**Background**

We run automated handling lines and machine tools in many plants, and pay for their repairs ourselves. We need a brushless AC servo motor with a holding brake, tachometer, pole sensors and encoder, to drive their axes from cabinet drives that we keep. Most downtime comes from wet connectors and failed encoders.

**Goals**

- 4.4 Nm continuously at standstill, 15 Nm for up to one second when accelerating, and 2,000 rpm.
- At most 0.1 Nm of detent torque, for smooth creeping.
- With power off, hold a hanging load of 1.5 Nm. The drive does the stopping.
- 20,000 h of bearing life at full speed, with 600 N across the middle of the shaft end and 200 N along it.
- A fitter can change the encoder with hand tools, on the machine and without resetting commutation.
- 4,000 motors a year, at about 700 euros each.

**Constraints**

- Machine face: pilot 95 j6, 3 mm high; four M8 screws on a 130 mm circle.
- Shaft end: plain, 19 k6 x 40 mm, with an M6 centre thread, for our clamping hubs.
- At most 460 mm long with the shaft end, 135 mm wide and 125 mm above the shaft axis, without mating plugs. The power cable leaves toward the tail.
- At most 12 kg, so that one person can fit it.
- IP65, in coolant spray and air of 40 °C, bolted to a metal machine frame.
- Drive: 300 V DC bus and 24 V for the brake. It reads three commutation signals fed from 15 V, a three-phase tachometer voltage of about 3 V per 1,000 rpm, and a contact that opens on overheating.
- Controller: 5 V incremental encoder, 1,250 lines.
- No signal plug may fit the wrong socket.

---

**Torque from cheap magnets**

I start with the torque, because it sets the bulk of the motor. A rotor of Ø65 x 100 mm makes 4.4 Nm with a shear in the air gap of 4.4 / (2π x 0.0325² x 0.1) = 6.6 kPa. That is modest enough for ferrite. Rare-earth magnets have more than twice the remanence and might halve the stack, saving about 50 mm. The brief leaves that length free and sets a price of 700 euros, so ferrite wins.

The stator has 18 slots and the rotor six poles. The slots repeat every 20°, so I split the magnets into four rows, turned 5° from one another, and the rows' detent torques largely cancel. Skewing the stator would do the same, but it would complicate every slot liner and coil. The 24 arcs are glued between non-magnetic pins on a Ø48 hub, which is part of the C45 shaft. A glass-fibre band holds them, and 0.5 mm of air remains to the stator. At 2,000 rpm a 27 g arc pulls outward with about 0.027 x 209² x 0.028 = 33 N, which is light work for the band.

Nine coils of 76 turns fill the slots, with 55 mm² of wire in 95 mm². I estimate 4.5 Nm at 5.2 A and 15 Nm at 18 A with the magnets at 100 °C. The first leaves a thin margin and the second none, so both need a test. Two phases carry current at a time, so hot copper loses 2 x 5.2² x 3.0 Ω = 162 W.

**Getting rid of 160 W without a fan**

A fan would need a cowl and cleaning, and coolant spray would reach it. Without one, the four housing faces have 4 x 0.115 x 0.164 = 0.075 m², and give off only about 45 W at 50 K above the air. Much of the rest must go through the flange into the machine. I expect the winding to settle near 130 °C in air of 40 °C. Three 145 °C switches in series, one on each phase, give the drive its overheating contact.

The housing is a sawn 6063 extrusion. A die casting would need draft: 1° over 164 mm is 2.9 mm on the radius, to be bored away at the narrow end. The extrusion also brings the four tie-bolt channels at no extra work. Its corners are cut back around the mounting screws, so a key reaches them from behind.

The stack is shrunk into the bore with 0.098 mm of interference. Aluminium outgrows steel by about 0.00114 mm per kelvin on 100 mm, so the grip would be gone some 86 K above room temperature. I therefore wet the seat with epoxy, and let a set screw stand in a pocket of the stack.

**Bearings, shaft and brake**

The bearings' middles lie 20 and 186 mm behind the flange face. With 600 N acting 20 mm in front of it, the front one carries 600 x 206 / 166 = 745 N, or about 760 N with its share of the rotor. A 6005 (11.2 kN) then lasts about 27,000 h at 2,000 rpm. The rear 6203 takes 159 N radially, and axially 200 N plus the wave washer's 130 N. That equals about 620 N, or some 31,000 h. The front bearing floats and the rear one is fixed, so the shaft may grow with heat.

The shaft is weakest at the Ø18.5 undercut behind the shaft end. There 12 Nm of bending gives 19 MPa and 15 Nm of torsion 12 MPa, together about 28 MPa. Even if the notch trebled that to 85 MPa, C45 bears some 250 MPa in rotating bending.

The bought permanent-magnet brake holds 3 Nm. Behind the rear bearing it would be easier to change, but its dust and stray field would lie beside the pole sensors. I put it in front of that bearing, partly inside the winding's rear head, where its body also clamps the bearing's outer ring. The price is that a new brake means drawing out the rotor. As it only parks the axis, it should wear slowly.

**Feedback that comes apart in layers**

The encoder is what fails, so it sits last. The tachometer and three Hall latches share a carrier in a room of their own, and three clamps lock it after timing. The encoder has a separate seat behind them and a bellows coupling. To change it, the fitter loosens three set screws, draws off the cover, unplugs the lead, releases three clamps, and reaches the coupling's front screw through a plug in either side. The shaft has to be turned until that screw faces the plug, with the load supported and 24 V on the brake. The timing stays untouched.

The shields, feedback housing, adapter, cover and elbow are A380 die castings with machined seats. At 4,000 a year, dies pay back against milling these thin-walled shapes from solid. They ask for draft and for 0.5 mm of stock on the machined faces. Turned spigots centre the round pieces, each with an O-ring. The shaft is turned and ground, the sheets are stamped, and bearings, seals, encoder, brake and connectors are bought standard units.

Four M5 tie bolts clamp the shields to the housing with about 2.8 kN each. At a friction of 0.1 and a radius of 61 mm they hold 4 x 2,800 x 0.1 x 0.061 = 68 Nm against the 15 Nm peak.

**Leads, and the order of building**

Seven leads rise through a grommet into the elbow, whose receptacle faces the tail: three phases, two for the brake and two for the thermal switches. An eighth lead earths the housing on a screw under the elbow. Slack in the elbow lets the receptacle be drawn out. The sensors' connector has 12 poles and the encoder's 17, so they cannot be swapped. A loop of cable lets the cover come off.

The wound stack goes into the heated housing first. The rotor, already carrying brake, bearings and rear shield, enters from the rear. The front shield and tie bolts close the motor. The elbow follows, then tachometer, board, feedback housing, adapter, encoder and cover.

**Check against the brief**

- Continuous torque: to be tested; 4.5 Nm estimated against 4.4. It relies on a metal mounting face. If either torque falls short, the stack must grow. The length allows 50 mm, but the mass only about 25 mm.
- Peak torque: to be tested. Hot, 15 Nm at 2,000 rpm needs about 174 V of back-EMF and 108 V of resistive drop. That leaves little of the 300 V for inductance, so I don't promise the full peak at top speed. If the buyer, still to be asked, needs it there, the coils must have fewer turns, and the drives that the buyer keeps must be able to give more than 18 A.
- Speed: to be tested; at continuous load I estimate about 212 V of the 300 V, before inductance.
- Detent torque: to be tested; 0.03 Nm estimated.
- Holding: met, with 3 Nm against a hanging 1.5 Nm. I allow 2 Nm at most, so the brake cannot park everything that the motor can lift.
- Bearing life: met for fatigue, about 27,000 h at the worse bearing against 20,000 h. Grease life at running heat isn't shown and must be worked out.
- Encoder change: met, by the side plugs and separate timing, though the brake must be released to turn the shaft.
- Machine face and shaft end: met as given, with pilot 95 x 3 mm, four 9 mm holes on 130 mm, and 19 x 40 mm with M6.
- Size: met. It is 410 mm long, about 119 mm wide over the encoder receptacle and the plate's rivets, and 112 mm above the axis, against 460, 135 and 125 mm.
- Cable toward the tail: met.
- Mass: met by estimate. My first estimate is 9.6 kg, and the single pieces add up to about 10.4 kg, against 12 kg.
- IP65: to be tested. Every joint into the motor has a seal.
- Drive and controller signals: 5 V encoder with 1,250 lines, 24 V brake and overheating contact met. The three Hall latches aren't in the model yet and must be added to the board; the tachometer's 3 V per 1,000 rpm is to be tested.
- Signal plugs: met, by 12 and 17 poles.
- Price: not costed; it must be worked out against the 700 euros before release. Ferrite, the extrusion, the die castings and standard bought units serve it.

One nuisance remains: the elbow's two tail-side screws lie under its barrel and need a ball-end key.

design.py (build123d, millimetres) builds the pieces and their assembly, and ends with product, the parts list, where each made piece names the folder of its shop programs. Part 1 of 3:

FILE: design.py
"""Brushless AC servo motor, 115 mm flange, with holding brake, tachometer, pole sensors and encoder.

The motor's axis is X, with the flange face at x = 0. A round piece is built about its own Z, which points to the tail;
angles about the axis run from the far side (+Y) over the top. Sections are lists of (r, z) or (r, z, corner radius).
"""
from functools import cache
from math import atan2, cos, degrees, radians, sin, sqrt, tan

from build123d import *


# ---- Frame, and the stations along the axis
FRAME = 115
AXIS_Z = FRAME / 2
FLANGE_T, FLANGE_R = 10, 12
HOUSING_L, REAR_L, FEEDBACK_L, ADAPTER_L, COVER_L = 164, 34, 47, 46, 69
REAR_X = FLANGE_T + HOUSING_L
FEEDBACK_X = REAR_X + REAR_L
ADAPTER_X = FEEDBACK_X + FEEDBACK_L
COVER_X = ADAPTER_X + ADAPTER_L
REAR_D, FEEDBACK_D, ADAPTER_D, COVER_D, TAIL_D = 113, 112, 111, 92, 62  # at the front of each round casting, and at the tail

# ---- Common to the castings
STOCK = 0.5  # on cast faces that are machined
DRAFT, LONG_DRAFT, CORE_DRAFT = 1.5, 1, 3  # degrees, on short faces, on long faces and in narrow pockets
EDGE, ROOT_R = 0.3, 0.6  # the broken edge at each seam, and the blend at the root of a rib
LEAD_IN, LEAD_IN_L = 0.3, 0.8  # 20 degree lead-in of bores and spigots
SEAL_LEAD_IN = (0.5, 1.4)  # of the bores that an O-ring enters
SPIGOT_PLAY = 0.08  # off the spigot's diameter
CORD, GROOVE_W, GROOVE_DEPTH = 1.5, 2, 1.15  # O-rings and their grooves
PITCH = {2.5: 0.45, 3: 0.5, 4: 0.7, 5: 0.8, 6: 1}  # ISO 261 coarse threads
CLEARANCE = {2.5: 2.9, 3: 3.4, 4: 4.5, 5: 5.5}  # ISO 273 medium
DRILL_POINT, THROUGH = 140, 120  # the drills' point angle, and a length that passes through any casting
QUARTERS = (0, 90, 180, 270)

# ---- Front shield: IEC 60072 flange, pilot 95 j6, four holes on 130
PILOT_D, PILOT_H = 95, 3
MOUNT_PCD, MOUNT_D = 130, 9
RECESS_D, RECESS_FLOOR = 85, 9
HUB_D, HUB_FACE, HUB_STEP_D = 48, 2.5, 42
RIBS, RIB_W, RIB_END = 8, 2.8, 6
RECESS_HOLES, RECESS_HOLE_R, RECESS_HOLE_D, RECESS_HOLE_DEPTH = (105, 285), 31, 4, 1.5  # blind, between the ribs
TIE_Y, TIE_Z, TIE_SINK_D, TIE_SINK = 51, 33, 9.5, 6
TIE_BOLT_L, TIE_THREAD_L, TIE_SHANK_D = 180, 20, 4.5  # M5 rolled on its wire, tightened to 2.8 Nm
TIE_HOLES = [(a * TIE_Y, b * TIE_Z) for a in (1, -1) for b in (1, -1)]
DISH_T, SPIGOT_L = 3.5, 6
CORE_GROOVE_D, POCKET_W, POCKET_REACH, POCKET_DEPTH = 108, 74, 53, 7.5  # in the back of the flange
SEAL_D, SEAL_W, SEAL_X, SEAL_STOP_D = 40, 7, 3.5, 30  # DIN 3760 lip seal 25 x 40 x 7
SEAL_SPRING_R, SEAL_SPRING_D, SEAL_LIP_Z = 15.2, 1.6, 4.6

# ---- Bearings: bore, outside, width
FRONT_BEARING, FRONT_BEARING_X = (25, 47, 12), 14  # 6005, floating
REAR_BEARING, REAR_BEARING_X = (17, 40, 12), 180  # 6203, fixed
WAVE_GAP = 2  # fitted height of the wave washer

# ---- Housing
NOTCH, NOTCH_R, LUG_R = 38, 8, 1.5
FLUTES = [(20, 23.3, 4), (25.6, 29, 4), (31.4, 34, 1.5)]  # from, to and depth of the grooves beside each panel
BORE_D, RAW_BORE_D = 100, 98
TIE_CHANNEL_D, STACK_SHOULDER = 6, 3
CHANNEL_D, CHANNELS = 8, [(a * 31, b * 47.5) for a in (1, -1) for b in (1, -1)]  # extruded, to lighten the upper and lower lugs
LEAD_HOLE_X, LEAD_HOLE_D, EARTH_X, EARTH_Y = 157, 15, 144.5, 10.5  # all under the elbow
STATOR_SCREW_X, STATOR_SCREW_L = 90, 8  # under the rating plate, sealed in its thread
PLATE_X, PLATE_L, PLATE_H, PLATE_T, RIVET_SPAN, RIVET_D = 62.5, 78, 39, 0.5, 73, 2

# ---- Rear shield and feedback housing
REAR_FLANGE_T, TIE_BOSS_H = 6, 2
CROWN_W, CROWN_H = 72, 1.2  # the raised band on top
RIDGE_ANGLE, RIDGE_W, RIDGE_R = 19, 13, 58.5  # on the far side
SIGNAL_ANGLE, SIGNAL_Z, SIGNAL_PAD_R = 62, 20, 61  # the feedback receptacle on the far side
JOINT_D, JOINT_BORE_D, JOINT_L, JOINT_DEPTH = 108, 102.2, 4.7, 5  # the round castings' spigots end short of the bosses, so that the shoulders seat
WEB_Z, WEB_T, REAR_HUB_L, BRAKE_RIM_Z = 5, 4, 21, 2.5
CLAMP_GAP = 0.2  # under what clamps a bearing or a flange, so that it bears there first
FEEDBACK_PCD, LUG_T, LUG_FROM_R = 94, 8, 42.4
POST_ANGLES, POST_R = (15, 135, 255), 43.3

# ---- Encoder adapter
PLUG_ANGLES, PLUG_Z, PLUG_SEAT_R, PLUG_FLAT_W = (164, 16), 24, 46, 26
PLUG_THREAD, PLUG_PITCH, PLUG_HEAD_D, PLUG_HEAD_H = 16, 1.5, 21, 3.5  # EN 60423 M16 x 1.5
SCALLOP_Z, SCALLOP_FLOOR = 9, 47.1
ADAPTER_SCREWS, ADAPTER_SCREW_R, SCREW_SCALLOP_W = (56, 124, 204, 336), 50.4, 10
WIDE_SCALLOPS, WIDE_SCALLOP_W = (78, 102, 226, 257, 283, 314), 14
ADAPTER_WALL, ENCODER_Z, ENCODER_WALL = 3, 48, 5.5
ADAPTER_HOLE_D, SCREW_SEAL = 3.2, (3.1, 6.4, 1)  # ISO 273 fine, and the bonded seal under each head: bore, outside, thickness
NECK_D, NECK_L, NECK_BORE_D, NECK_SLOT_D, NECK_SLOT_W = 82, 11.5, 75, 80, 3.2  # the ring that carries the cover
NECK_SEAL_D, NECK_SEAL_Z = 81, 9.3  # stepped down, so that the cover's holes pass clear of the O-ring
ENCODER_CLAMP_R, ENCODER_CLAMPS = 32.3, (90, 210, 330)

# ---- Encoder cover
COVER_TURN = -4  # its receptacle faces the far side
COVER_RING_L, DRUM_D, FIN_W = 16, 65, 4.6
FIN_FIRST, FIN_PITCH = 31.5, 17.5
FIN_ANGLES = [180] + [180 + side * (FIN_FIRST + k * FIN_PITCH) for side in (1, -1) for k in range(7)]
SET_SCREW_ANGLES, SET_SCREW_Z, SET_SCREW_SINK_D = (106, 226, 346), 5, 4
COVER_PAD_R, COVER_PAD_Z, COVER_WALL = 41, 49, 3

# ---- Elbow and receptacles
ELBOW_X, ELBOW_BASE, ELBOW_BASE_T, ELBOW_SCREWS = 149, 40, 6, 32
ELBOW_H, ELBOW_W, SPINE_W, SPINE_FRONT = 51.5, 38, 24, -19
RELIEF_X, NICHE_X, BARREL_Z, BARREL_D = -12, 10, 36, 39
HEAD, HEAD_FROM, HEAD_FACE, HEAD_Z = 39, 19, 26, 34
HEAD_BORE_D, ELBOW_WALL = 26, 3
GASKET_T, GASKET_GAP = 1, 0.8  # as cut and as squeezed
GASKET_LANE, GASKET_PLAY, GASKET_LAND = 26, 0.4, 3  # between the elbow's four feet, which take the screws' load and earth it
POWER = dict(flange=38, holes=30, screw=3, thick=3.2, shell=34, pitch=1.5, length=23, barrel=25, back=7)  # M34 x 1.5 box mount; its thread is drawn as rings
SIGNAL = dict(flange=26, holes=19.8, screw=2.5, thick=2.5, shell=23, pitch=1, length=17, barrel=15, back=6)  # M23 x 1 box mount; its thread is drawn as rings
SIGNAL_HOLE_D = 16
SIGNAL_PINS, ENCODER_PINS = [(5.3, 9), (2, 3)], [(5.5, 11), (2.8, 5), (0, 1)]  # radius and count; they differ, so that neither takes the other's plug
POWER_PIN_D, POWER_PIN_R, POWER_PIN_ANGLES = 2.4, 8, (0, 50, -50, 114, -114, 158, -158)  # three phases, and 6 mm clear of them the four 24 V pins
PIN_TIP, EARTH_TIP = 20, 22  # the earth pin makes first and breaks last
CRIMP_D, CRIMP_L, CRIMP_SUNK = 3.2, 6, 4  # each contact's barrel lies deep in a chamber of its own

# ---- Stator
STACK_X, SHEETS, SHEET_T = 40, 200, 0.5
STACK_L = SHEETS * SHEET_T
SHRINK = 0.098  # the stack over its seat; the fit slackens with heat, so the seat is wetted with a heat-curing epoxy for 180 C
KEY_ANGLE, STATOR_KEY, TACHO_KEY = 90, (5, 2), (3, 1.5)  # a set screw stands in a notch of each stack: thread and depth
STATOR_TURN, POCKET_SHEETS = 90, 12  # only the sheets at the screw turn their notch toward it, so that it stands in a closed pocket
SLOTS, TOOTH_TIP, NECK_R = 18, 0.8, 0.8
STATOR = dict(outside=BORE_D + SHRINK, bore=66, mouth=2.4, neck=34.8, bottom=45, tooth=3.5, corner=2.5)
LINER_T, LINER_CUFF, WEDGE_T, WEDGE_LAP = 0.25, 2.5, 0.35, 3
# Nine coils in star, of 76 turns of 0.9 wire: 55 mm2 over the enamel, in 95 mm2 of slot and 80 mm2 of head. A phase has 2.1 ohm at 20 C.
# With the magnets at 100 C, 5.2 A give 4.5 Nm and 18 A give 15 Nm; on a flange in air of 40 C the winding settles near 130 C
COIL_SPAN, WINDING_TURN = 3, 30  # slots, and the angle at which the first coil starts
HEAD_AREA, HEAD_CORNER, HEAD_H = 86, 2.5, 24  # a head's section before its corners are rounded, and its pressed height
COIL_PATH = [(40, 0, 3, 9), (37, 1.5, 8.5, 6.3), (36.5, 6.5, 14, 5.6), (36.9, 15, 18, 6.5), (38.5, 23.5, 18.5, 7.8), (43.7, 34, 15.5, 6.7),
             (45.2, 42.5, 13.5, 5.5), (44.9, 51.5, 11, 5.7), (42.9, 57.5, 7.5, 8.3), (40, 60, 3, 9)]  # radius, angle, height, thickness
SWITCH_COILS, SWITCH_R, SWITCH_ANGLE, SWITCH_L, SWITCH_H = (0, 8, 7), 37.3, 18, 12, 3.5  # one on the crown of each phase

# ---- Rotor
SHAFT_END_D, SHAFT_END_L, CENTRE_THREAD, CENTRE_DEPTH = 19, 40, 6, 16  # IEC 60072 shaft end 19 k6 x 40, DIN 332 M6
K_FIT, PRESS = 0.01, 0.05  # over the nominal diameter
SEAL_TRACK_D, SEAL_TRACK_L, SHOULDER_EDGE = 24.8, 13, 0.6  # the track lies 0.2 under the bearing's seat, so that the bearing passes without scoring it
MAGNET_BORE, MAGNET_D, BAND_D, MAGNET_L = 48, 64.4, 65, 25
POLES, MAGNET_PLAY, MAGNET_GAP, MAGNET_EDGE = 6, 0.2, 2.1, 0.5
SKEW = (-7.5, -2.5, 2.5, 7.5)  # the four rows of magnets share out one slot pitch, which cancels the cogging
MAGNET_PIN_D, MAGNET_PIN_L, MAGNET_PIN_DEPTH = 2, 10, 5  # one in each gap between two magnets
GLUE_GAP = 0.06  # on the diameter
ROTOR_HUB_D = MAGNET_BORE - GLUE_GAP
END_PLATE_D, END_PLATE_T, END_PLATE_BORE, COLLAR_D = MAGNET_D - GLUE_GAP, 5, 30, 29  # the plates are drilled to balance the rotor
BRAKE_SEAT_D, BRAKE_HUB_X = 18, 147
SLEEVE_SEAT_D, SLEEVE_X, SLEEVE_L = 14, 206, 30.5
NUT_THREAD, NUT_PITCH, THREAD_FROM, THREAD_TO = 12, 1, 235, 253.5
TAIL_SHAFT_D, STUB_D, STUB_X, STUB_END, STUB_FLAT, STUB_FLAT_L = 10, 6, 272, 284, 0.5, 9
RELIEF_W, RELIEF_DEPTH = 2, 0.25  # undercuts at the ground shoulders
CIRCLIP_GROOVE_D, CIRCLIP_GROOVE_W = 16.2, 1.1  # DIN 471 17 x 1
BRAKE_KEY = dict(x=158, w=6, l=16, seat=BRAKE_SEAT_D, depth=3.5)  # DIN 6885 A
SLEEVE_KEY = dict(x=216, w=5, l=12, seat=SLEEVE_SEAT_D, depth=3)  # DIN 6885 A
KEY_PRESS = 0.02  # the shaft's keyways are P9
ROTOR_TURN = PLUG_ANGLES[0]  # the coupling's screw faces the near plug

# ---- Brake
BRAKE_D, BRAKE_L, BRAKE_PCD, BRAKE_HUB_D = 56, 22, 48, 28
ARMATURE_T, BRAKE_LIFT, BRAKE_RIVET_R = 3.5, 0.3, 20
BRAKE_SOCKET_ANGLE, BRAKE_SOCKET_Z, BRAKE_SOCKET_H = 135, -7.5, 7  # its keyed two-pole socket

# ---- Tachometer, sensor board and encoder
TACHO_X, TACHO_SHEETS, TACHO_HEAD, TACHO_CUFF = 214, 20, 7, 1.5
TACHO_L = TACHO_SHEETS * SHEET_T
TACHO_SEAT_D = 64
TACHO = dict(outside=TACHO_SEAT_D + SHRINK, bore=34, mouth=1.4, neck=18.4, bottom=26.5, tooth=2.4, corner=2)
CARRIER_X = FEEDBACK_X - JOINT_DEPTH
CARRIER_D, CARRIER_L, CARRIER_BORE, CARRIER_FLANGE_D, CARRIER_PILOT_D, CARRIER_PILOT_L = 76, 35.5, 60, 80, 74, 2
CLAMP_FOOT_D, CLAMP_FOOT_H, CLAMP_D, CLAMP_T = 6, 3, 9, 1.5
RING_D, TACHO_RING_BORE, TACHO_RING_X, TACHO_RING_L, POLE_RING_BORE, POLE_RING_L, SLEEVE_D = 33, 25, 213, 12, 22, 5, 28
RING_FLAT = 1  # in each ring's bore, under the middle of a north pole: it clocks the rings to each other and to the rotor
BOARD_X = CARRIER_X + CARRIER_L
BOARD_D, BOARD_BORE, BOARD_T, BOARD_SCREW_R, BOARD_SCREWS, BOARD_SLOT = 78, 23, 1.6, 35, (75, 195, 315), 8
HALL_R, HALL_ANGLES = 14.5, (230, 270, 310)  # 120 electrical degrees apart
FEEDBACK_SOCKET, TACHO_SOCKET, SOCKET_H, SOCKET_PITCH = dict(at=(0, 21), poles=9), dict(at=(24, 4), poles=4), 8, 2  # JST PH
TACHO_LEAD_AT, TACHO_LEAD_HOLE_D = (21, -12), 11  # it passes the tachometer's plug, 9.8 x 4.5
ENCODER_X = ADAPTER_X + ENCODER_Z
ENCODER_D, ENCODER_L, ENCODER_PILOT_D, ENCODER_PILOT_L, ENCODER_SHAFT_L = 58, 40, 50, 3, 13  # synchro flange 58
COUPLING_X, COUPLING_D, COUPLING_L, COUPLING_HUB = 276.5, 18, 22, 7


# ================================================================ Shared shapes

def outline(corners, plane=Plane.XY):
    """A closed sketch through (x, y) or (x, y, corner radius)."""
    with BuildSketch(plane) as sketch:
        Polygon(*[c[:2] for c in corners], align=None)
        for radius in sorted({c[2] for c in corners if len(c) > 2}):
            spots = [Vector(c[:2]) for c in corners if c[2:] == (radius,)]
            fillet([v for v in sketch.vertices() if any((Vector(v) - s).length < 1e-6 for s in spots)], radius)
    return sketch.sketch


def section(corners):
    """A half section, to revolve about Z."""
    return outline(corners, Plane.XZ)


def beyond(path, side):
    """The section of all that a turning tool takes off on one side (+1 or -1 along Z) of its path."""
    return section([*path, (path[-1][0], side * 100), (path[0][0], side * 100)])


def ring(inside, outside, z0, z1):
    """The section of a plain ring, by its diameters."""
    return section([(inside / 2, z0), (outside / 2, z0), (outside / 2, z1), (inside / 2, z1)])


def seal_groove(d, z):
    """The section of an O-ring groove in a spigot of diameter d."""
    return ring(d - 2 * GROOVE_DEPTH, d + 1, z - GROOVE_W / 2, z + GROOVE_W / 2)


def spigot(d, tip, root):
    """The turned path over a spigot, from its end face to its root."""
    r, way = (d - SPIGOT_PLAY) / 2, 1 if root > tip else -1
    return [(r - LEAD_IN, tip), (r, tip + way * LEAD_IN_L), (r, root)]


def socket(d, mouth, floor, lead_in=(LEAD_IN, LEAD_IN_L)):
    """The turned path into a bore, from its mouth to its floor."""
    way = 1 if floor > mouth else -1
    return [(d / 2 + lead_in[0], mouth), (d / 2, mouth + way * lead_in[1]), (d / 2, floor)]


def seam(d, z, way):
    """The broken outer edge of an end face at z; way points into the piece."""
    return [(d / 2 - EDGE, z), (d / 2 + 2 * EDGE, z + way * 3 * EDGE)]


def pads(angles, r0, r1, width, corner, z0, z1, draft, blend=0):
    """Ribs, bosses or pockets at these angles: a rounded rectangle from r0 to r1 at z0, which narrows by the draft toward z1."""
    shrink = 2 * abs(z1 - z0) * tan(radians(draft))
    with BuildPart() as pad:
        for z, less in ((z0, 0), (z1, shrink)):
            with BuildSketch(Plane.XY.offset(z)):
                with Locations(((r0 + r1) / 2, 0)):
                    RectangleRounded(r1 - r0 - less, width - less, corner - less / 2)
        loft(ruled=True)
        if blend:
            fillet(pad.edges().filter_by_position(Axis.Z, z0, z0), blend)
    return [pad.part.rotate(Axis.Z, a) for a in angles]


def polar(r, angle):
    return r * cos(radians(angle)), r * sin(radians(angle))


def turned(corners, angle):
    """The corners of an outline, turned about the origin."""
    c, s = cos(radians(angle)), sin(radians(angle))
    return [(x * c - y * s, x * s + y * c, *rest) for x, y, *rest in corners]


def square(span):
    return [(a * span / 2, b * span / 2) for a in (1, -1) for b in (1, -1)]


def cross(length, width, corner):
    """The corners of a cross with four equal arms."""
    arm = [(length / 2, -width / 2, corner), (length / 2, width / 2, corner), (width / 2, width / 2, corner)]
    return [c for angle in QUARTERS for c in turned(arm, angle)]


def radial(angle, r, z):
    """A place on a round piece whose Z points outward."""
    return Rot(0, 0, angle) * Pos(r, 0, z) * Rot(0, 90, 0)


def drill_depth(d, thread):
    """Full-diameter depth of the core hole under a blind thread."""
    return thread + 2 * PITCH[d]


def blind_hole(d, depth, point=DRILL_POINT):
    """A drilled hole with its point, from z = 0 downward."""
    with BuildPart() as hole:
        revolve(section([(0, 0), (d / 2, 0), (d / 2, -depth), (0, -depth - d / 2 / tan(radians(point / 2)))]), Axis.Z)
    return hole.part


def tapped_hole(d, thread):
    """A blind tapped hole, from z = 0 downward."""
    with BuildPart() as hole:
        add(blind_hole(d - PITCH[d], drill_depth(d, thread)))
        revolve(ring(0, d, -thread, 0), Axis.Z)
    return hole.part


M3_DEEP, M4_DEEP, SIGNAL_THREAD = 7, 9.5, 5.8  # blind threads


# ================================================================ Front shield

FRONT_SEAT_FLOOR = FRONT_BEARING_X - WAVE_GAP
FRONT_HUB_END = FRONT_BEARING_X + FRONT_BEARING[2]
CORNER_REACH = 78  # past the corners of the flange
FRONT_SPIGOT = [(45.5, FLANGE_T + SPIGOT_L), *spigot(BORE_D, FLANGE_T + SPIGOT_L, FLANGE_T), (CORNER_REACH, FLANGE_T)]
FRONT_SEAT = [(29, FRONT_HUB_END), *socket(FRONT_BEARING[1] + 0.02, FRONT_HUB_END, FRONT_SEAT_FLOOR),
              (SEAL_STOP_D / 2, FRONT_SEAT_FLOOR), (SEAL_STOP_D / 2, SEAL_X + SEAL_W - 1), (13.5, SEAL_X + SEAL_W - 1)]
FRONT_FACE = [(41, -PILOT_H), (PILOT_D / 2 - 0.5, -PILOT_H), (PILOT_D / 2, 0.5 - PILOT_H), (PILOT_D / 2, 0), (CORNER_REACH, 0)]
SEAL_SEAT = [(HUB_D / 2 + 0.5, HUB_FACE), (HUB_STEP_D / 2, HUB_FACE), (HUB_STEP_D / 2, SEAL_X), (SEAL_D / 2 + 0.4, SEAL_X),
             (SEAL_D / 2, SEAL_X + 0.8), (SEAL_D / 2, SEAL_X + SEAL_W), (13.5, SEAL_X + SEAL_W)]


def cast_spigot(d, root, tip):
    """The outside of a spigot as cast, from its root to its tip."""
    return [(d / 2 + STOCK + 0.1, root), (d / 2 + STOCK - 0.1, tip)]


def core_groove(face, depth):
    """The section of the groove that thins a flange round its spigot, under the housing."""
    a, b, lean = cast_spigot(BORE_D, 0, 0)[0][0], CORE_GROOVE_D / 2, abs(depth) * tan(radians(CORE_DRAFT))
    return section([(a, face), (b, face), (b - lean, face + depth, 1), (a + lean, face + depth, 1)])


@cache
def front_shield_casting():
    back, dish = FLANGE_T + STOCK, RECESS_FLOOR + DISH_T
    with BuildPart() as ribs:
        add(pads([k * 360 / RIBS for k in range(RIBS)], 22, 44, RIB_W, 0.6, RECESS_FLOOR + 1, HUB_FACE, CORE_DRAFT))
        revolve(beyond([(20, HUB_FACE + 0.1), (45, RIB_END)], -1), Axis.Z, mode=Mode.SUBTRACT)
    with BuildPart() as pockets:
        add(pads((90, 270), 30, POCKET_REACH, POCKET_W, 1.7, back - POCKET_DEPTH + 1.5, back, -CORE_DRAFT, ROOT_R))
        Cylinder(CORE_GROOVE_D / 2 - 1.5, FRAME, mode=Mode.SUBTRACT)
        revolve(core_groove(back, -POCKET_DEPTH), Axis.Z)
    with BuildPart() as casting:
        with BuildSketch(Plane.XY.offset(back)):
            RectangleRounded(FRAME, FRAME, FLANGE_R)
        extrude(amount=-(FLANGE_T + 2 * STOCK), taper=DRAFT)
        Hole(45)
        revolve(section([
            (SEAL_D / 2 - STOCK, HUB_FACE - STOCK), (HUB_D / 2 - 0.3, HUB_FACE - STOCK), (HUB_D / 2 + 0.2, RECESS_FLOOR, 1.5),
            (RECESS_D / 2 - 0.6, RECESS_FLOOR, 3), (RECESS_D / 2, -PILOT_H - STOCK), (47.9, -PILOT_H - STOCK), (48, -STOCK, ROOT_R), (BORE_D / 2, -STOCK),
            *cast_spigot(BORE_D, back, back + SPIGOT_L), (46.9, back + SPIGOT_L), (46.6, dish, 1.5), (28, dish, 2),
            (27.4, FRONT_HUB_END + STOCK), (23.2, FRONT_HUB_END + STOCK), (22.5, FRONT_SEAT_FLOOR + STOCK, 1),
            (14.6, FRONT_SEAT_FLOOR + STOCK), (14.4, SEAL_X + SEAL_W - STOCK), (19.1, SEAL_X + SEAL_W - STOCK, 1)]), Axis.Z)
        add(ribs.part)
        fillet(casting.edges(Select.NEW), ROOT_R)
        add(pockets.part, mode=Mode.SUBTRACT)
        with PolarLocations(MOUNT_PCD / 2, 4, 45):  # cored holes
            with Locations((0, 0, -STOCK)):
                Cone(4.3, 3.8, FLANGE_T + 2 * STOCK, align=(Align.CENTER, Align.CENTER, Align.MIN), mode=Mode.SUBTRACT)
        with Locations(*[(y, z, -STOCK) for y, z in TIE_HOLES]):
            Cone(4.2, 3.8, TIE_SINK, align=(Align.CENTER, Align.CENTER, Align.MIN), mode=Mode.SUBTRACT)
    return casting.part


def make_front_shield():
    with BuildPart() as shield:
        add(front_shield_casting())
        for path, side in ((FRONT_SPIGOT, 1), (FRONT_SEAT, 1), (FRONT_FACE, -1), (SEAL_SEAT, -1)):
            revolve(beyond(path, side), Axis.Z, mode=Mode.SUBTRACT)
        revolve(seal_groove(BORE_D, FLANGE_T + SPIGOT_L / 2), Axis.Z, mode=Mode.SUBTRACT)
        with PolarLocations(MOUNT_PCD / 2, 4, 45):
            Cylinder(MOUNT_D / 2, THROUGH, mode=Mode.SUBTRACT)
        with Locations(*TIE_HOLES):
            Cylinder(CLEARANCE[5] / 2, THROUGH, mode=Mode.SUBTRACT)
            Cylinder(TIE_SINK_D / 2, 2 * TIE_SINK, mode=Mode.SUBTRACT)
        with Locations(*[(*polar(RECESS_HOLE_R, a), RECESS_FLOOR) for a in RECESS_HOLES]):
            Cylinder(RECESS_HOLE_D / 2, 2 * RECESS_HOLE_DEPTH, mode=Mode.SUBTRACT)
    return shield.part


TIE_HEAD_D, TIE_HEAD_H, TIE_KEY, TIE_SOCKET = 8.5, 5, 4, 2.8  # the head of ISO 4762 M5
TIE_TIP = [(0, -TIE_BOLT_L), (1.9, -TIE_BOLT_L)]
TIE_HEAD = [(TIE_SHANK_D / 2, 0, 0.3), (TIE_HEAD_D / 2, 0, 0.3), (TIE_HEAD_D / 2, TIE_HEAD_H, 0.5), (0, TIE_HEAD_H)]


def make_tie_bolt():
    run_out = TIE_THREAD_L - TIE_BOLT_L
    with BuildPart() as bolt:
        revolve(section([*TIE_TIP, (5 / 2, 1 - TIE_BOLT_L), (5 / 2, run_out), (TIE_SHANK_D / 2, run_out), *TIE_HEAD]), Axis.Z)
        with BuildSketch(Plane.XY.offset(TIE_HEAD_H)):
            RegularPolygon(TIE_KEY / 2, 6, major_radius=False)
        extrude(amount=-TIE_SOCKET, mode=Mode.SUBTRACT)
    return bolt.part


# ================================================================ Housing

def frame_corners(flutes):
    """The cross-shaped outline of the housing and of the rear shield's flange."""
    half = FRAME / 2
    side = [corner for a, b, depth in flutes for corner in ((half, a, 0.6), (half - depth, a, 0.8), (half - depth, b, 0.8), (half, b, 0.6))]
    eighth = [*side, (half, NOTCH, LUG_R)]
    quarter = [*eighth, (NOTCH, NOTCH, NOTCH_R), *[(y, x, r) for x, y, r in reversed(eighth)]]
    return [corner for k in range(4) for corner in turned(quarter, 90 * k)]


STACK_Z = STACK_X - FLANGE_T
STATOR_SEAT = [*socket(BORE_D, HOUSING_L, STACK_Z, SEAL_LEAD_IN), (RAW_BORE_D / 2 - 1, STACK_Z)]
SHIELD_SEAT = [*socket(BORE_D, 0, STACK_Z - STACK_SHOULDER, SEAL_LEAD_IN), (RAW_BORE_D / 2 - 1, STACK_Z - STACK_SHOULDER)]  # on past the winding's head
RIVET_DEPTH = 5


def make_housing():
    with BuildPart() as housing:
        extrude(outline(frame_corners(FLUTES)), HOUSING_L, dir=(0, 0, 1))
        Hole(RAW_BORE_D / 2)
        with Locations(*TIE_HOLES):
            Hole(TIE_CHANNEL_D / 2)
        with Locations(*CHANNELS):
            Hole(CHANNEL_D / 2)
        revolve(section([*STATOR_SEAT, (RAW_BORE_D / 2 - 1, HOUSING_L)]), Axis.Z, mode=Mode.SUBTRACT)
        revolve(section([*SHIELD_SEAT, (RAW_BORE_D / 2 - 1, 0)]), Axis.Z, mode=Mode.SUBTRACT)
        with Locations(radial(90, FRAME / 2, LEAD_HOLE_X - FLANGE_T)):
            add(blind_hole(LEAD_HOLE_D, 12), mode=Mode.SUBTRACT)
        with Locations(radial(KEY_ANGLE + STATOR_TURN, FRAME / 2, STATOR_SCREW_X - FLANGE_T)):
            add(blind_hole(STATOR_KEY[0], 12), mode=Mode.SUBTRACT)
        with Locations(Pos(EARTH_Y, 0) * radial(90, FRAME / 2, EARTH_X - FLANGE_T)):
            add(blind_hole(4, 12), mode=Mode.SUBTRACT)
        with Locations(radial(90, FRAME / 2, ELBOW_X - FLANGE_T)):
            with Locations(*square(ELBOW_SCREWS)):
                add(tapped_hole(3, M3_DEEP), mode=Mode.SUBTRACT)
        with Locations(*[radial(180, FRAME / 2, PLATE_X - FLANGE_T + side * RIVET_SPAN / 2) for side in (1, -1)]):
            add(blind_hole(RIVET_D, RIVET_DEPTH), mode=Mode.SUBTRACT)
    return housing.part


def make_rating_plate():
    with BuildPart() as plate:
        with BuildSketch():
            RectangleRounded(PLATE_L, PLATE_H, 1)
            with GridLocations(RIVET_SPAN, 0, 2, 1):
                Circle(RIVET_D / 2 + 0.1, mode=Mode.SUBTRACT)
        extrude(amount=PLATE_T)
    return plate.part


# ================================================================ Rear shield

REAR_SEAT_Z = REAR_BEARING_X - REAR_X
REAR_SHOULDER = REAR_SEAT_Z + REAR_BEARING[2]
POST_TOP = REAR_L - JOINT_DEPTH
REAR_SPIGOT = [(45, -SPIGOT_L), *spigot(BORE_D, -SPIGOT_L, 0), (70, 0)]
BRAKE_FLOOR = REAR_SEAT_Z + CLAMP_GAP  # the brake's body is the bearing's cap
REAR_SEAT = [*socket(BRAKE_D + 0.05, BRAKE_RIM_Z, BRAKE_FLOOR), *socket(REAR_BEARING[1], BRAKE_FLOOR, REAR_SHOULDER), (16, REAR_SHOULDER)]
REAR_LIP = [(64, REAR_L), *socket(JOINT_D, REAR_L, POST_TOP, SEAL_LEAD_IN), *socket(CARRIER_PILOT_D, POST_TOP, POST_TOP - CARRIER_PILOT_L - 0.5),
            (35, POST_TOP - CARRIER_PILOT_L - 0.5)]
REAR_HUB = [(29.5, REAR_HUB_L), (16, REAR_HUB_L)]
SIGNAL_FLAT_FROM = SIGNAL_Z - SIGNAL["flange"] / 2 - 0.5


@cache
def rear_shield_casting():
    end, web = REAR_L + STOCK, WEB_Z + WEB_T
    wall_inside, wall_outside = JOINT_D / 2 - 0.4, FEEDBACK_D / 2 - 0.2  # where pads and bosses end in the barrel
    with BuildPart() as crown:
        revolve(section([(54, 1), (REAR_D / 2 + CROWN_H, 1), (FEEDBACK_D / 2 + CROWN_H - 0.1, end), (54, end)]), Axis.Z)
        add(pads([90], 30, 70, CROWN_W, 2, 0, end + 1, LONG_DRAFT), mode=Mode.INTERSECT)
    with BuildPart() as bosses:
        add(pads(QUARTERS, 19.8, 28.8, 8.4, 4, web - 0.5, REAR_HUB_L + STOCK, DRAFT))  # for the brake's screws
        add(pads(QUARTERS, 26, 45, 3.2, 1, web - 0.5, web + 6, CORE_DRAFT))  # ribs
        add(pads(QUARTERS, LUG_FROM_R, wall_outside, 8.8, 2, web - 0.5, POST_TOP + STOCK, LONG_DRAFT))  # for the feedback housing
        add(pads(POST_ANGLES, 35.8, wall_outside, 7.5, 2, web - 0.5, POST_TOP + STOCK, DRAFT))  # posts for the tachometer
    with BuildPart() as casting:
        revolve(section([
            (19.5, WEB_Z), (27.3, WEB_Z, 0.8), (27.5, BRAKE_RIM_Z), (31, BRAKE_RIM_Z, 0.8), (31.2, WEB_Z, 1),
            (45.8, WEB_Z, 1.5), (46.4, -SPIGOT_L - STOCK), *reversed(cast_spigot(BORE_D, -STOCK, -SPIGOT_L - STOCK)), (BORE_D / 2, 3),
            (REAR_D / 2, 3), (FEEDBACK_D / 2, end), (53.5, end), (52.7, web, 1.5), (24.5, web, 2), (24, REAR_HUB_L + STOCK),
            (17.2, REAR_HUB_L + STOCK), (17, REAR_SHOULDER - STOCK), (19, REAR_SHOULDER - STOCK, 0.8)]), Axis.Z)
        add(bosses.part)
        fillet([e for e in casting.edges(Select.NEW) if e.center().Z < REAR_HUB_L or e.center().length > 50], ROOT_R)
        with BuildSketch(Plane.XY.offset(-STOCK)):
            add(outline(frame_corners([])))
            Circle(48, mode=Mode.SUBTRACT)
        extrude(amount=REAR_FLANGE_T + STOCK, dir=(0, 0, 1), taper=DRAFT)
        add(crown.part)
        add(pads([RIDGE_ANGLE], wall_inside, RIDGE_R, RIDGE_W, 2, 3, end, LONG_DRAFT))
        add(pads([SIGNAL_ANGLE], wall_inside, SIGNAL_PAD_R + 0.8, SIGNAL["flange"] + 2, 1.5, -STOCK, end, LONG_DRAFT))
        tie_r = sqrt(TIE_Y ** 2 + TIE_Z ** 2)
        add(pads([degrees(atan2(z, y)) for y, z in TIE_HOLES], wall_inside, tie_r + 4.3, 8.6, 4, REAR_FLANGE_T, REAR_FLANGE_T + TIE_BOSS_H, 5))
        revolve(core_groove(-STOCK, REAR_FLANGE_T + 0.8), Axis.Z, mode=Mode.SUBTRACT)
    return casting.part


def make_rear_shield():
    with BuildPart() as shield:
        add(rear_shield_casting())
        for path, side in ((REAR_SPIGOT, -1), (REAR_SEAT, -1), (REAR_LIP, 1), (REAR_HUB, 1)):
            revolve(beyond(path, side), Axis.Z, mode=Mode.SUBTRACT)
        revolve(seal_groove(BORE_D, -SPIGOT_L / 2), Axis.Z, mode=Mode.SUBTRACT)
        with Locations(*TIE_HOLES):
            Cylinder(5 / 2, THROUGH, mode=Mode.SUBTRACT)
        with PolarLocations(BRAKE_PCD / 2, 4):
            Cylinder(CLEARANCE[4] / 2, THROUGH, mode=Mode.SUBTRACT)
        with Locations(*[(*polar(FEEDBACK_PCD / 2, a), POST_TOP) for a in QUARTERS]):
            add(tapped_hole(4, M4_DEEP), mode=Mode.SUBTRACT)
        with Locations(*[(*polar(POST_R, a), POST_TOP) for a in POST_ANGLES]):
            add(tapped_hole(3, M3_DEEP), mode=Mode.SUBTRACT)
        with Locations(radial(SIGNAL_ANGLE, SIGNAL_PAD_R, SIGNAL_FLAT_FROM)):
            Box(40, 40, 5, align=(Align.MAX, Align.CENTER, Align.MIN), mode=Mode.SUBTRACT)
        with Locations(radial(SIGNAL_ANGLE, SIGNAL_PAD_R, SIGNAL_Z)):
            add(blind_hole(SIGNAL_HOLE_D, 10), mode=Mode.SUBTRACT)
            with Locations(*square(SIGNAL["holes"])):
                add(tapped_hole(SIGNAL["screw"], SIGNAL_THREAD), mode=Mode.SUBTRACT)
    return shield.part


# ================================================================ Feedback housing

JOINT_SEAL_Z = -JOINT_L / 2 - 0.1
JOINT_SPIGOT = [(41, -JOINT_L), *spigot(JOINT_D, -JOINT_L, 0)]
FEEDBACK_SPIGOT = [*JOINT_SPIGOT, (60, 0)]
FEEDBACK_LIP = [(60, FEEDBACK_L), *socket(JOINT_D, FEEDBACK_L, FEEDBACK_L - JOINT_DEPTH, SEAL_LEAD_IN), (45.5, FEEDBACK_L - JOINT_DEPTH)]


@cache
def feedback_housing_casting():
    front, end = -JOINT_L - STOCK, FEEDBACK_L + STOCK
    with BuildPart() as room:
        revolve(section([(0, front), (JOINT_BORE_D / 2, front), (52.4, end), (0, end)]), Axis.Z)
        add(pads(QUARTERS, LUG_FROM_R, 60, 10, 4, front - 1, LUG_T - JOINT_L, CORE_DRAFT)
            + pads(ADAPTER_SCREWS, 46, 60, 8.4, 3.5, front - 1, FEEDBACK_L - JOINT_DEPTH + STOCK, LONG_DRAFT), mode=Mode.SUBTRACT)
        fillet([e for e in room.edges(Select.NEW) if e.center().Z > front + 1], ROOT_R)
    with BuildPart() as casting:
        revolve(section([(0, front), *reversed(cast_spigot(JOINT_D, -STOCK, front)), (FEEDBACK_D / 2, -STOCK), (ADAPTER_D / 2, end), (0, end)]), Axis.Z)
        add(pads([RIDGE_ANGLE], 51, RIDGE_R - 0.5, RIDGE_W - 1, 2, -STOCK, end, LONG_DRAFT))
        add(room.part, mode=Mode.SUBTRACT)
    return casting.part


def make_feedback_housing():
    with BuildPart() as housing:
        add(feedback_housing_casting())
        revolve(beyond(FEEDBACK_SPIGOT, -1), Axis.Z, mode=Mode.SUBTRACT)
        revolve(beyond(FEEDBACK_LIP, 1), Axis.Z, mode=Mode.SUBTRACT)
        revolve(seal_groove(JOINT_D, JOINT_SEAL_Z), Axis.Z, mode=Mode.SUBTRACT)
        with PolarLocations(FEEDBACK_PCD / 2, 4):
            Cylinder(CLEARANCE[4] / 2, THROUGH, mode=Mode.SUBTRACT)
        with Locations(*[(*polar(ADAPTER_SCREW_R, a), FEEDBACK_L - JOINT_DEPTH) for a in ADAPTER_SCREWS]):
            add(tapped_hole(3, M3_DEEP), mode=Mode.SUBTRACT)
    return housing.part


# ================================================================ Encoder adapter

NECK_END = ADAPTER_L + NECK_L
ADAPTER_SPIGOT = [*JOINT_SPIGOT, *seam(ADAPTER_D, 0, 1)]
SET_SCREW_SLOT = (ADAPTER_L + SET_SCREW_Z - NECK_SLOT_W / 2, ADAPTER_L + SET_SCREW_Z + NECK_SLOT_W / 2)
ADAPTER_NECK = [(36.5, NECK_END), *spigot(NECK_SEAL_D, NECK_END, SET_SCREW_SLOT[1] - 0.5), *spigot(NECK_D, ADAPTER_L + SET_SCREW_Z, ADAPTER_L)[1:],
                *seam(COVER_D, ADAPTER_L, -1)]
ENCODER_SEAT = [(NECK_BORE_D / 2 + 0.5, NECK_END), (NECK_BORE_D / 2, NECK_END - 0.5), (NECK_BORE_D / 2, ENCODER_Z),
                *socket(ENCODER_PILOT_D + 0.03, ENCODER_Z, ENCODER_Z - ENCODER_WALL - 1), (23, ENCODER_Z - ENCODER_WALL - 1)]
PLUG_SPOT_D = PLUG_HEAD_D + 1


@cache
def adapter_casting():
    front, inner_end = -JOINT_L - STOCK, ENCODER_Z - ENCODER_WALL
    slope = (ADAPTER_D - COVER_D) / 2 / ADAPTER_L
    scallops = ((ADAPTER_SCREWS, SCREW_SCALLOP_W, 0), (WIDE_SCALLOPS, WIDE_SCALLOP_W, ROOT_R))
    wall_z, past = SCALLOP_Z - ADAPTER_WALL, ADAPTER_L + 1
    with BuildPart() as room:
        revolve(section([(0, front), (JOINT_BORE_D / 2, front), (50.7, wall_z, 2), (SCALLOP_FLOOR - 2.3, wall_z, 2), (43, inner_end, 1.5), (0, inner_end)]), Axis.Z)
        add(pads(PLUG_ANGLES, PLUG_SEAT_R - 5, 60, PLUG_FLAT_W + 4, 2, wall_z + 2.5, past, -LONG_DRAFT), mode=Mode.SUBTRACT)
        add(pads(ADAPTER_SCREWS, 46, 60, 8, 3.5, front, wall_z + 1, -DRAFT), mode=Mode.SUBTRACT)
    with BuildPart() as casting:
        revolve(section([
            (0, front), *reversed(cast_spigot(JOINT_D, -STOCK, front)), (ADAPTER_D / 2 + STOCK * slope, -STOCK), (COVER_D / 2 - STOCK * slope, ADAPTER_L + STOCK),
            (41.7, ADAPTER_L + STOCK), (41.4, NECK_END + STOCK), (37.2, NECK_END + STOCK), (36.7, ENCODER_Z + STOCK, 0.8),
            (24.6, ENCODER_Z + STOCK), (24.2, inner_end), (0, inner_end)]), Axis.Z)
        for angles, width, blend in scallops:
            add(pads(angles, SCALLOP_FLOOR, 62, width, width / 2 - 0.2, SCALLOP_Z, past, -LONG_DRAFT, blend), mode=Mode.SUBTRACT)
        add(pads(PLUG_ANGLES, 40, PLUG_SEAT_R + 2, PLUG_FLAT_W - 1.5, 1, SCALLOP_Z, ADAPTER_L - 2, LONG_DRAFT))
        add(pads(PLUG_ANGLES, PLUG_SEAT_R + 0.8, 62, PLUG_FLAT_W, 0.8, SCALLOP_Z, past, -LONG_DRAFT, ROOT_R), mode=Mode.SUBTRACT)
        add(room.part, mode=Mode.SUBTRACT)
    return casting.part


def make_encoder_adapter():
    with BuildPart() as adapter:
        add(adapter_casting())
        for path, side in ((ADAPTER_SPIGOT, -1), (ADAPTER_NECK, 1), (ENCODER_SEAT, 1)):
            revolve(beyond(path, side), Axis.Z, mode=Mode.SUBTRACT)
        revolve(seal_groove(JOINT_D, JOINT_SEAL_Z), Axis.Z, mode=Mode.SUBTRACT)
        revolve(seal_groove(NECK_SEAL_D, ADAPTER_L + NECK_SEAL_Z), Axis.Z, mode=Mode.SUBTRACT)
        revolve(ring(NECK_SLOT_D, NECK_D + 1, *SET_SCREW_SLOT), Axis.Z, mode=Mode.SUBTRACT)
        with Locations(*[(*polar(ADAPTER_SCREW_R, a), SCALLOP_Z) for a in ADAPTER_SCREWS]):
            add(blind_hole(ADAPTER_HOLE_D, SCALLOP_Z + JOINT_L + 1), mode=Mode.SUBTRACT)
        with Locations(*[polar(ENCODER_CLAMP_R, a) for a in ENCODER_CLAMPS]):
            Cylinder(3 / 2, THROUGH, mode=Mode.SUBTRACT)
        with Locations(*[radial(a, PLUG_SEAT_R, PLUG_Z) for a in PLUG_ANGLES]):
            Cylinder(PLUG_SPOT_D / 2, 10, align=(Align.CENTER, Align.CENTER, Align.MIN), mode=Mode.SUBTRACT)
            add(blind_hole(PLUG_THREAD, 10), mode=Mode.SUBTRACT)
    return adapter.part


# ================================================================ Encoder cover

COVER_STEP = SET_SCREW_Z + NECK_SLOT_W / 2
COVER_SEAT = [*reversed(seam(COVER_D, 0, 1)), *socket(NECK_D, 0, COVER_STEP)[:2], *socket(NECK_SEAL_D, COVER_STEP, NECK_L + 0.5, SEAL_LEAD_IN), (39, NECK_L + 0.5)]
SET_SCREW_R = COVER_D / 2 - SET_SCREW_Z * (COVER_D - TAIL_D) / 2 / COVER_L
COVER_FLAT_FROM = COVER_PAD_Z - SIGNAL["flange"] / 2 - 0.5


@cache
def cover_casting():
    slope, pad_end = (COVER_D - TAIL_D) / 2 / COVER_L, COVER_PAD_Z + SIGNAL["flange"] / 2 + 2
    with BuildPart() as casting:
        with BuildSketch(Plane.XY.offset(COVER_RING_L)) as drum:
            Circle(DRUM_D / 2)
            with Locations(*[Rot(0, 0, a) for a in FIN_ANGLES]):
                Rectangle(COVER_D / 2, FIN_W, align=(Align.MIN, Align.CENTER))
            fillet([v for v in drum.vertices() if Vector(v).length < DRUM_D / 2 + 1], 2 * ROOT_R)
        extrude(amount=COVER_L - COVER_RING_L + 1, taper=LONG_DRAFT)
        revolve(ring(0, COVER_D + 8, -STOCK, COVER_RING_L), Axis.Z)
        fillet([e for e in casting.edges().filter_by_position(Axis.Z, COVER_RING_L, COVER_RING_L) if (e @ 0.5 - Vector(0, 0, COVER_RING_L)).length < COVER_D / 2 + 1], ROOT_R)
        revolve(section([(0, -STOCK), (COVER_D / 2 + STOCK * slope, -STOCK), (TAIL_D / 2, COVER_L, 2), (0, COVER_L)]), Axis.Z, mode=Mode.INTERSECT)
        add(pads([0], 20, COVER_PAD_R + 1.5, SIGNAL["flange"] + 3.5, 2, 0, pad_end, LONG_DRAFT))
        revolve(section([(0, -STOCK), (40.4, -STOCK), (39.9, COVER_RING_L - COVER_WALL, 0.8), (30.1, COVER_RING_L - COVER_WALL, 1.5),
                         (29.2, COVER_L - COVER_WALL, 2), (0, COVER_L - COVER_WALL)]), Axis.Z, mode=Mode.SUBTRACT)
        add(pads([0], 20, COVER_PAD_R - 2.5, 15, 2, NECK_L, pad_end - COVER_WALL, LONG_DRAFT), mode=Mode.SUBTRACT)  # cable way
    return casting.part


def make_encoder_cover():
    with BuildPart() as cover:
        add(cover_casting())
        revolve(beyond(COVER_SEAT, -1), Axis.Z, mode=Mode.SUBTRACT)
        with Locations(*[radial(a, SET_SCREW_R, SET_SCREW_Z) for a in SET_SCREW_ANGLES]):
            add(blind_hole(3, 6), mode=Mode.SUBTRACT)
            Cone(SET_SCREW_SINK_D / 2 - 1, SET_SCREW_SINK_D / 2 + 1, 2, mode=Mode.SUBTRACT)
        with Locations(radial(0, COVER_PAD_R, COVER_FLAT_FROM)):
            Box(40, 40, 5, align=(Align.MAX, Align.CENTER, Align.MIN), mode=Mode.SUBTRACT)
        with Locations(radial(0, COVER_PAD_R, COVER_PAD_Z)):
            add(blind_hole(SIGNAL_HOLE_D, 14), mode=Mode.SUBTRACT)
            with Locations(*square(SIGNAL["holes"])):
                add(tapped_hole(SIGNAL["screw"], SIGNAL_THREAD), mode=Mode.SUBTRACT)
    return cover.part


# ================================================================ Elbow: X along the motor, Z up from the middle of its base

BASE_LAND = ELBOW_BASE_T - 0.1  # the base's height at its sides
BASE_AS_CAST = -GASKET_GAP - STOCK


def elbow_cores():
    """The room inside the elbow: the part that opens downward, and the bore behind the receptacle."""
    with BuildPart() as shaft:
        with BuildSketch(Plane.XY.offset(BASE_AS_CAST - 1)):
            with Locations(((RELIEF_X + NICHE_X) / 2, 0)):
                RectangleRounded(NICHE_X - RELIEF_X - 2 * ELBOW_WALL + 1, ELBOW_W - 2 * ELBOW_WALL + 1, 2)
            with Locations((SPINE_FRONT + ELBOW_WALL - 0.5, 0)):
                RectangleRounded(12, SPINE_W - 2 * ELBOW_WALL, 2, align=(Align.MIN, Align.CENTER))
        extrude(amount=ELBOW_H - ELBOW_WALL - BASE_AS_CAST + 1, taper=LONG_DRAFT)
        fillet(shaft.edges().group_by(Axis.Z)[-1], ROOT_R)
        with BuildSketch(Plane.XY.offset(BASE_AS_CAST - 1)):
            RectangleRounded(ELBOW_BASE / 2 - ELBOW_WALL, SPINE_W - 2 * ELBOW_WALL, 2, align=(Align.MIN, Align.CENTER))
        extrude(amount=HEAD_Z, taper=DRAFT)
    with BuildPart() as bore:
        with BuildSketch(Plane.YZ.offset(HEAD_FACE + STOCK + 1)):
            with Locations((0, HEAD_Z)):
                Circle(HEAD_BORE_D / 2 + 0.2)
            with Locations((0, ELBOW_H - ELBOW_WALL)):
                RectangleRounded(ELBOW_W - 2 * ELBOW_WALL - 2, 20, 7.5, align=(Align.CENTER, Align.MAX))
        extrude(amount=-(HEAD_FACE - 3), taper=DRAFT)
    return shaft.part, bore.part

@cache
def elbow_casting():
    """Parted on its middle plane, with draft toward both sides. One slide forms the whole underside, so that no parting crosses the gasket's seat."""
    half, lean = ELBOW_BASE / 2, tan(radians(LONG_DRAFT))
    spine, wide, head = SPINE_W / 2, ELBOW_W / 2, HEAD / 2

    def both_sides(corners):
        return corners + [(x, -y, *r) for x, y, *r in reversed(corners) if y]

    with BuildPart() as niche:  # room for the rear screw, under the barrel that leads to the receptacle
        side = outline([(NICHE_X, 0), (FRAME, 0), (FRAME, BARREL_Z), (NICHE_X, BARREL_Z)], Plane.XZ.offset(-spine))
        extrude(side, 10, dir=(0, 1, 0), taper=-2 * LONG_DRAFT)
        with Locations((0, 0, BARREL_Z)):
            Cylinder(BARREL_D / 2, 3 * FRAME, rotation=(0, 90, 0), mode=Mode.SUBTRACT)
    with BuildPart() as column:
        plan = [(SPINE_FRONT, 0), (SPINE_FRONT + spine * lean, spine, 2), (RELIEF_X, spine, 3.5), (RELIEF_X + (wide - spine) * lean, wide, 2),
                (half - wide * lean, wide), (half, 0)]
        extrude(outline(plan, Plane.XY.offset(1)), ELBOW_H, dir=(0, 0, 1))
        split(bisect_by=Plane((0, 0, ELBOW_H), z_dir=(0, lean, 1)), keep=Keep.BOTTOM)
        fillet([e for e in column.faces().sort_by(Axis.Z)[-1].edges() if e.center().Y > 0.1 and e.center().X < half - 1], 1.5)
        add(niche.part, mode=Mode.SUBTRACT)
        mirror(about=Plane.XZ)
    with BuildPart() as base:
        extrude(outline(both_sides([(-half, 0), (-half + half * lean, half, 3), (half - half * lean, half, 3), (half, 0)])), 10, both=True)
        extrude(outline(both_sides([(BASE_AS_CAST, 0), (BASE_AS_CAST, half), (BASE_LAND, half), (BASE_LAND + half * lean, 0)]), Plane.ZY),
                FRAME, both=True, mode=Mode.INTERSECT)
    with BuildPart() as flange:
        face = [(HEAD_Z - head, 0), (HEAD_Z - head + head * lean, head + 0.3, 3), (HEAD_Z + head - head * lean, head + 0.3, 3), (HEAD_Z + head, 0)]
        extrude(outline(both_sides(face), Plane.ZY), FRAME, both=True)
        plan = [(HEAD_FROM, 0), (HEAD_FROM + half * lean, half), (HEAD_FACE + STOCK, half), (HEAD_FACE + STOCK + half * lean, 0)]
        extrude(outline(both_sides(plan)), FRAME, dir=(0, 0, 1), mode=Mode.INTERSECT)
    with BuildPart() as casting:
        add([column.part, base.part, flange.part])
        for core in elbow_cores():
            add(core, mode=Mode.SUBTRACT)
    return casting.part


HEAD_PLACE = Pos(HEAD_FACE, 0, HEAD_Z) * Rot(0, 90, 0)


def make_elbow():
    with BuildPart() as elbow:
        add(elbow_casting())
        split(bisect_by=Plane.XY.offset(-GASKET_GAP), keep=Keep.TOP)
        with PolarLocations(0, 2, angular_range=180):
            Box(FRAME, GASKET_LANE, 2, align=(Align.CENTER, Align.CENTER, Align.MAX), mode=Mode.SUBTRACT)
        split(bisect_by=Plane.YZ.offset(HEAD_FACE), keep=Keep.BOTTOM)
        with Locations(*[(x, y, ELBOW_BASE_T + 0.5) for x, y in square(ELBOW_SCREWS)]):
            add(blind_hole(CLEARANCE[3], ELBOW_BASE_T + 2), mode=Mode.SUBTRACT)
        with Locations(HEAD_PLACE):
            with Locations(*square(POWER["holes"])):
                add(tapped_hole(3, M3_DEEP), mode=Mode.SUBTRACT)
    return elbow.part


def flange_gasket(opening, flange, holes, screw, **_):
    with BuildPart() as gasket:
        with BuildSketch():
            RectangleRounded(flange, flange, 3)
            Circle(opening / 2, mode=Mode.SUBTRACT)
            with Locations(*square(holes)):
                Circle(CLEARANCE[screw] / 2, mode=Mode.SUBTRACT)
        extrude(amount=GASKET_T)
    return gasket.part


GASKET_ARM = GASKET_LANE - 2 * GASKET_PLAY
GASKET_OUTSIDE, GASKET_INSIDE = cross(ELBOW_BASE, GASKET_ARM, 1), cross(ELBOW_BASE - 2 * GASKET_LAND, GASKET_ARM - 2 * GASKET_LAND, 1.5)


def make_elbow_gasket():
    with BuildPart() as gasket:
        with BuildSketch():
            add(outline(GASKET_OUTSIDE))
            add(outline(GASKET_INSIDE), mode=Mode.SUBTRACT)
        extrude(amount=GASKET_T)
    return gasket.part


GROMMET_BORE, GROMMET_FLANGE_D, GROMMET_GROOVE = 12, 17, 8.2


def make_grommet():
    a, b, end = GROMMET_BORE / 2, LEAD_HOLE_D / 2, -GROMMET_GROOVE - 1
    with BuildPart() as grommet:
        revolve(section([(a, 1, 0.6), (GROMMET_FLANGE_D / 2, 1, 0.6), (GROMMET_FLANGE_D / 2, 0), (b, 0), (b, -GROMMET_GROOVE), (b + 0.5, -GROMMET_GROOVE),
                         (b - 0.4, end), (a, end, 0.6)]), Axis.Z)
    return grommet.part


def receptacle_shell(flange, holes, screw, thick, shell, pitch, length, barrel, back):
    """A box-mount receptacle's shell; z = 0 is the underside of its flange."""
    r, wall = shell / 2, 2
    crests = [(r - pitch / 3 * (k % 2), length - 1 - k * pitch / 2) for k in range(2 * int(0.53 * length / pitch) + 1)]
    with BuildPart() as body:
        with BuildSketch():
            RectangleRounded(flange, flange, 3)
            Circle(barrel / 2 - 1, mode=Mode.SUBTRACT)
            with Locations(*square(holes)):
                Circle(screw / 2 + 0.1, mode=Mode.SUBTRACT)
        extrude(amount=thick)
        revolve(section([(barrel / 2 - 1, -back), (barrel / 2, -back), (barrel / 2, 1), (r - 0.7, 1), (r - 0.7, crests[-1][1] - 0.7), *reversed(crests),
                         (r - 0.8, length), (r - wall, length), (r - wall, thick + 2), (barrel / 2 - 1, thick + 2)]), Axis.Z)
        with Locations((-(r - wall), 0, thick + 4)):
            Box(2, 2, length - thick - 5, align=(Align.CENTER, Align.CENTER, Align.MIN))  # polarising key
    return body.part


POWER_PINS = [polar(POWER_PIN_R, a) for a in POWER_PIN_ANGLES]
CRIMP_Z = CRIMP_SUNK - POWER["back"]


def make_power_insert():
    with BuildPart() as insert:
        revolve(section([(0, -POWER["back"]), (POWER["barrel"] / 2 - 1, -POWER["back"]), (POWER["barrel"] / 2 - 1, POWER["thick"] + 2),
                         (POWER["shell"] / 2 - 2, POWER["thick"] + 2), (POWER["shell"] / 2 - 2, POWER["thick"] + 4), (0, POWER["thick"] + 4)]), Axis.Z)
        with Locations(*[(x, y, CRIMP_Z + CRIMP_L) for x, y in (*POWER_PINS, (0, 0))]):
            Cylinder(POWER_PIN_D / 2, THROUGH, mode=Mode.SUBTRACT)
            Cylinder(CRIMP_D / 2, THROUGH, align=(Align.CENTER, Align.CENTER, Align.MAX), mode=Mode.SUBTRACT)
    return insert.part


def crimp_contact(tip):
    """Crimped to its lead on the bench, it clicks into the insert from behind, and a release tool frees it."""
    r, shoulder = POWER_PIN_D / 2, CRIMP_Z + CRIMP_L
    with BuildPart() as contact:
        revolve(section([(0, CRIMP_Z), (CRIMP_D / 2, CRIMP_Z), (CRIMP_D / 2, shoulder), (r, shoulder), (r, tip, 1), (0, tip)]), Axis.Z)
    return contact.part


def signal_insert(pins):
    back, face = -SIGNAL["back"], SIGNAL["thick"] + 4
    with BuildPart() as insert:
        revolve(section([(0, back), (SIGNAL["barrel"] / 2 - 1, back), (SIGNAL["barrel"] / 2 - 1, face - 2), (SIGNAL["shell"] / 2 - 2, face - 2),
                         (SIGNAL["shell"] / 2 - 2, face), (0, face)]), Axis.Z)
        with BuildSketch(Plane.XY.offset(back - 2)):
            for r, count in pins:
                with PolarLocations(r, count):
                    Circle(0.5)
        extrude(amount=SIGNAL["length"] - back)
    return insert.part


def make_side_plug():
    r = PLUG_HEAD_D / 2
    with BuildPart() as plug:
        revolve(section([(0, -6), (PLUG_THREAD / 2 - 0.8, -6), (PLUG_THREAD / 2, -5.2), (PLUG_THREAD / 2, GROOVE_DEPTH), (PLUG_THREAD / 2 + GROOVE_W, GROOVE_DEPTH),
                         (PLUG_THREAD / 2 + GROOVE_W, 0), (r, 0), (r, PLUG_HEAD_H - 1, 1), (r / 2, PLUG_HEAD_H, 20), (0, PLUG_HEAD_H)]), Axis.Z)
        with Locations((0, 0, PLUG_HEAD_H)):
            Box(12, 1.6, 4, mode=Mode.SUBTRACT)
    return plug.part


# ================================================================ Stator

def slot_corners(outside, bore, mouth, neck, bottom, tooth, corner):
    """One slot between parallel-sided teeth, along +X and open to the bore."""
    half = radians(180 / SLOTS)
    flank = lambda r: r * tan(half) - tooth / 2 / cos(half)
    side = [(bore / 2 - 1, mouth / 2, 0.3), (bore / 2 + TOOTH_TIP, mouth / 2, 0.3), (neck, flank(neck), NECK_R), (bottom, flank(bottom), corner)]
    return [(x, -y, r) for x, y, r in side] + side[::-1]


def slot_room(sizes, inset=0):
    """The room behind a slot's mouth, less inset all round."""
    first, *rest, last = slot_corners(**sizes)[1:-1]
    with BuildSketch() as room:
        add(outline([first[:2], *rest, last[:2]]))
        if inset:
            offset(amount=-inset, kind=Kind.INTERSECTION)
    return room.sketch


def notch_corners(outside, thread, depth):
    """The notch in a sheet's rim, over a tooth."""
    r, half = round(outside) / 2, thread / 2 + 0.1
    return turned([(r - depth, -half, 0.4), (r + 1, -half, 0.4), (r + 1, half, 0.4), (r - depth, half, 0.4)], KEY_ANGLE)


def lamination(sizes, key):
    with BuildPart() as sheet:
        with BuildSketch():
            Circle(sizes["outside"] / 2)
            add(outline(notch_corners(sizes["outside"], *key)), mode=Mode.SUBTRACT)
            Circle(sizes["bore"] / 2, mode=Mode.SUBTRACT)
            with PolarLocations(0, SLOTS):
                add(outline(slot_corners(**sizes)), mode=Mode.SUBTRACT)
        extrude(amount=SHEET_T)
    return sheet.part


def make_stator_sheet():
    return lamination(STATOR, STATOR_KEY)


def slot_liner(sizes, length, cuff):
    """It lines the slot up to the mouth, and stands out of the stack at both ends."""
    with BuildPart() as liner:
        with BuildSketch(Plane.XY.offset(-cuff)):
            add(slot_room(sizes))
            add(slot_room(sizes, LINER_T), mode=Mode.SUBTRACT)
            Rectangle(2 * sizes["neck"], sizes["mouth"] + LINER_T, mode=Mode.SUBTRACT)
        extrude(amount=length + 2 * cuff)
    return liner.part


def wedge_section():
    """A channel that shuts the mouth, and laps the liner under the teeth's tips and along both flanks."""
    with BuildSketch() as wedge:
        add(slot_room(STATOR, LINER_T))
        add(slot_room(STATOR, LINER_T + WEDGE_T), mode=Mode.SUBTRACT)
        Rectangle(2 * (STATOR["neck"] + WEDGE_LAP), BORE_D, mode=Mode.INTERSECT)
    return wedge.sketch


def make_slot_wedge():
    with BuildPart() as wedge:
        with BuildSketch(Plane.XY.offset(-LINER_CUFF)):
            add(wedge_section())
        extrude(amount=STACK_L + 2 * LINER_CUFF)
    return wedge.part


def make_coil():
    """76 turns in two slots. Each head rises on the inside, crosses over and comes down outside the next coil.
    The 0.5 between two heads is for the aramid tape round each, which parts the phases."""
    spots = [Vector(*polar(r, angle), STACK_L / 2 + h) for r, angle, h, _ in COIL_PATH]
    ways = [Vector(0, 0, 1), *[(b - a).normalized() for a, b in zip(spots, spots[2:])], Vector(0, 0, -1)]
    with BuildPart() as head:
        for spot, way, (_, angle, _, thick) in zip(spots, ways, COIL_PATH):
            out = Vector(polar(1, angle))
            with BuildSketch(Plane(spot, x_dir=out - way * out.dot(way), z_dir=way)):
                RectangleRounded(thick, HEAD_AREA / thick, HEAD_CORNER)
        loft()
        split(bisect_by=Plane.XY.offset(STACK_L / 2 + HEAD_H), keep=Keep.BOTTOM)
    with BuildPart() as coil:
        with BuildSketch():
            with Locations(Rot(0, 0, 0), Rot(0, 0, COIL_SPAN * 360 / SLOTS)):
                add(slot_room(STATOR, LINER_T))
                add(wedge_section(), mode=Mode.SUBTRACT)
        extrude(amount=spots[0].Z, both=True)
        add(head.part)
        mirror(head.part, Plane.XY)
    return coil.part
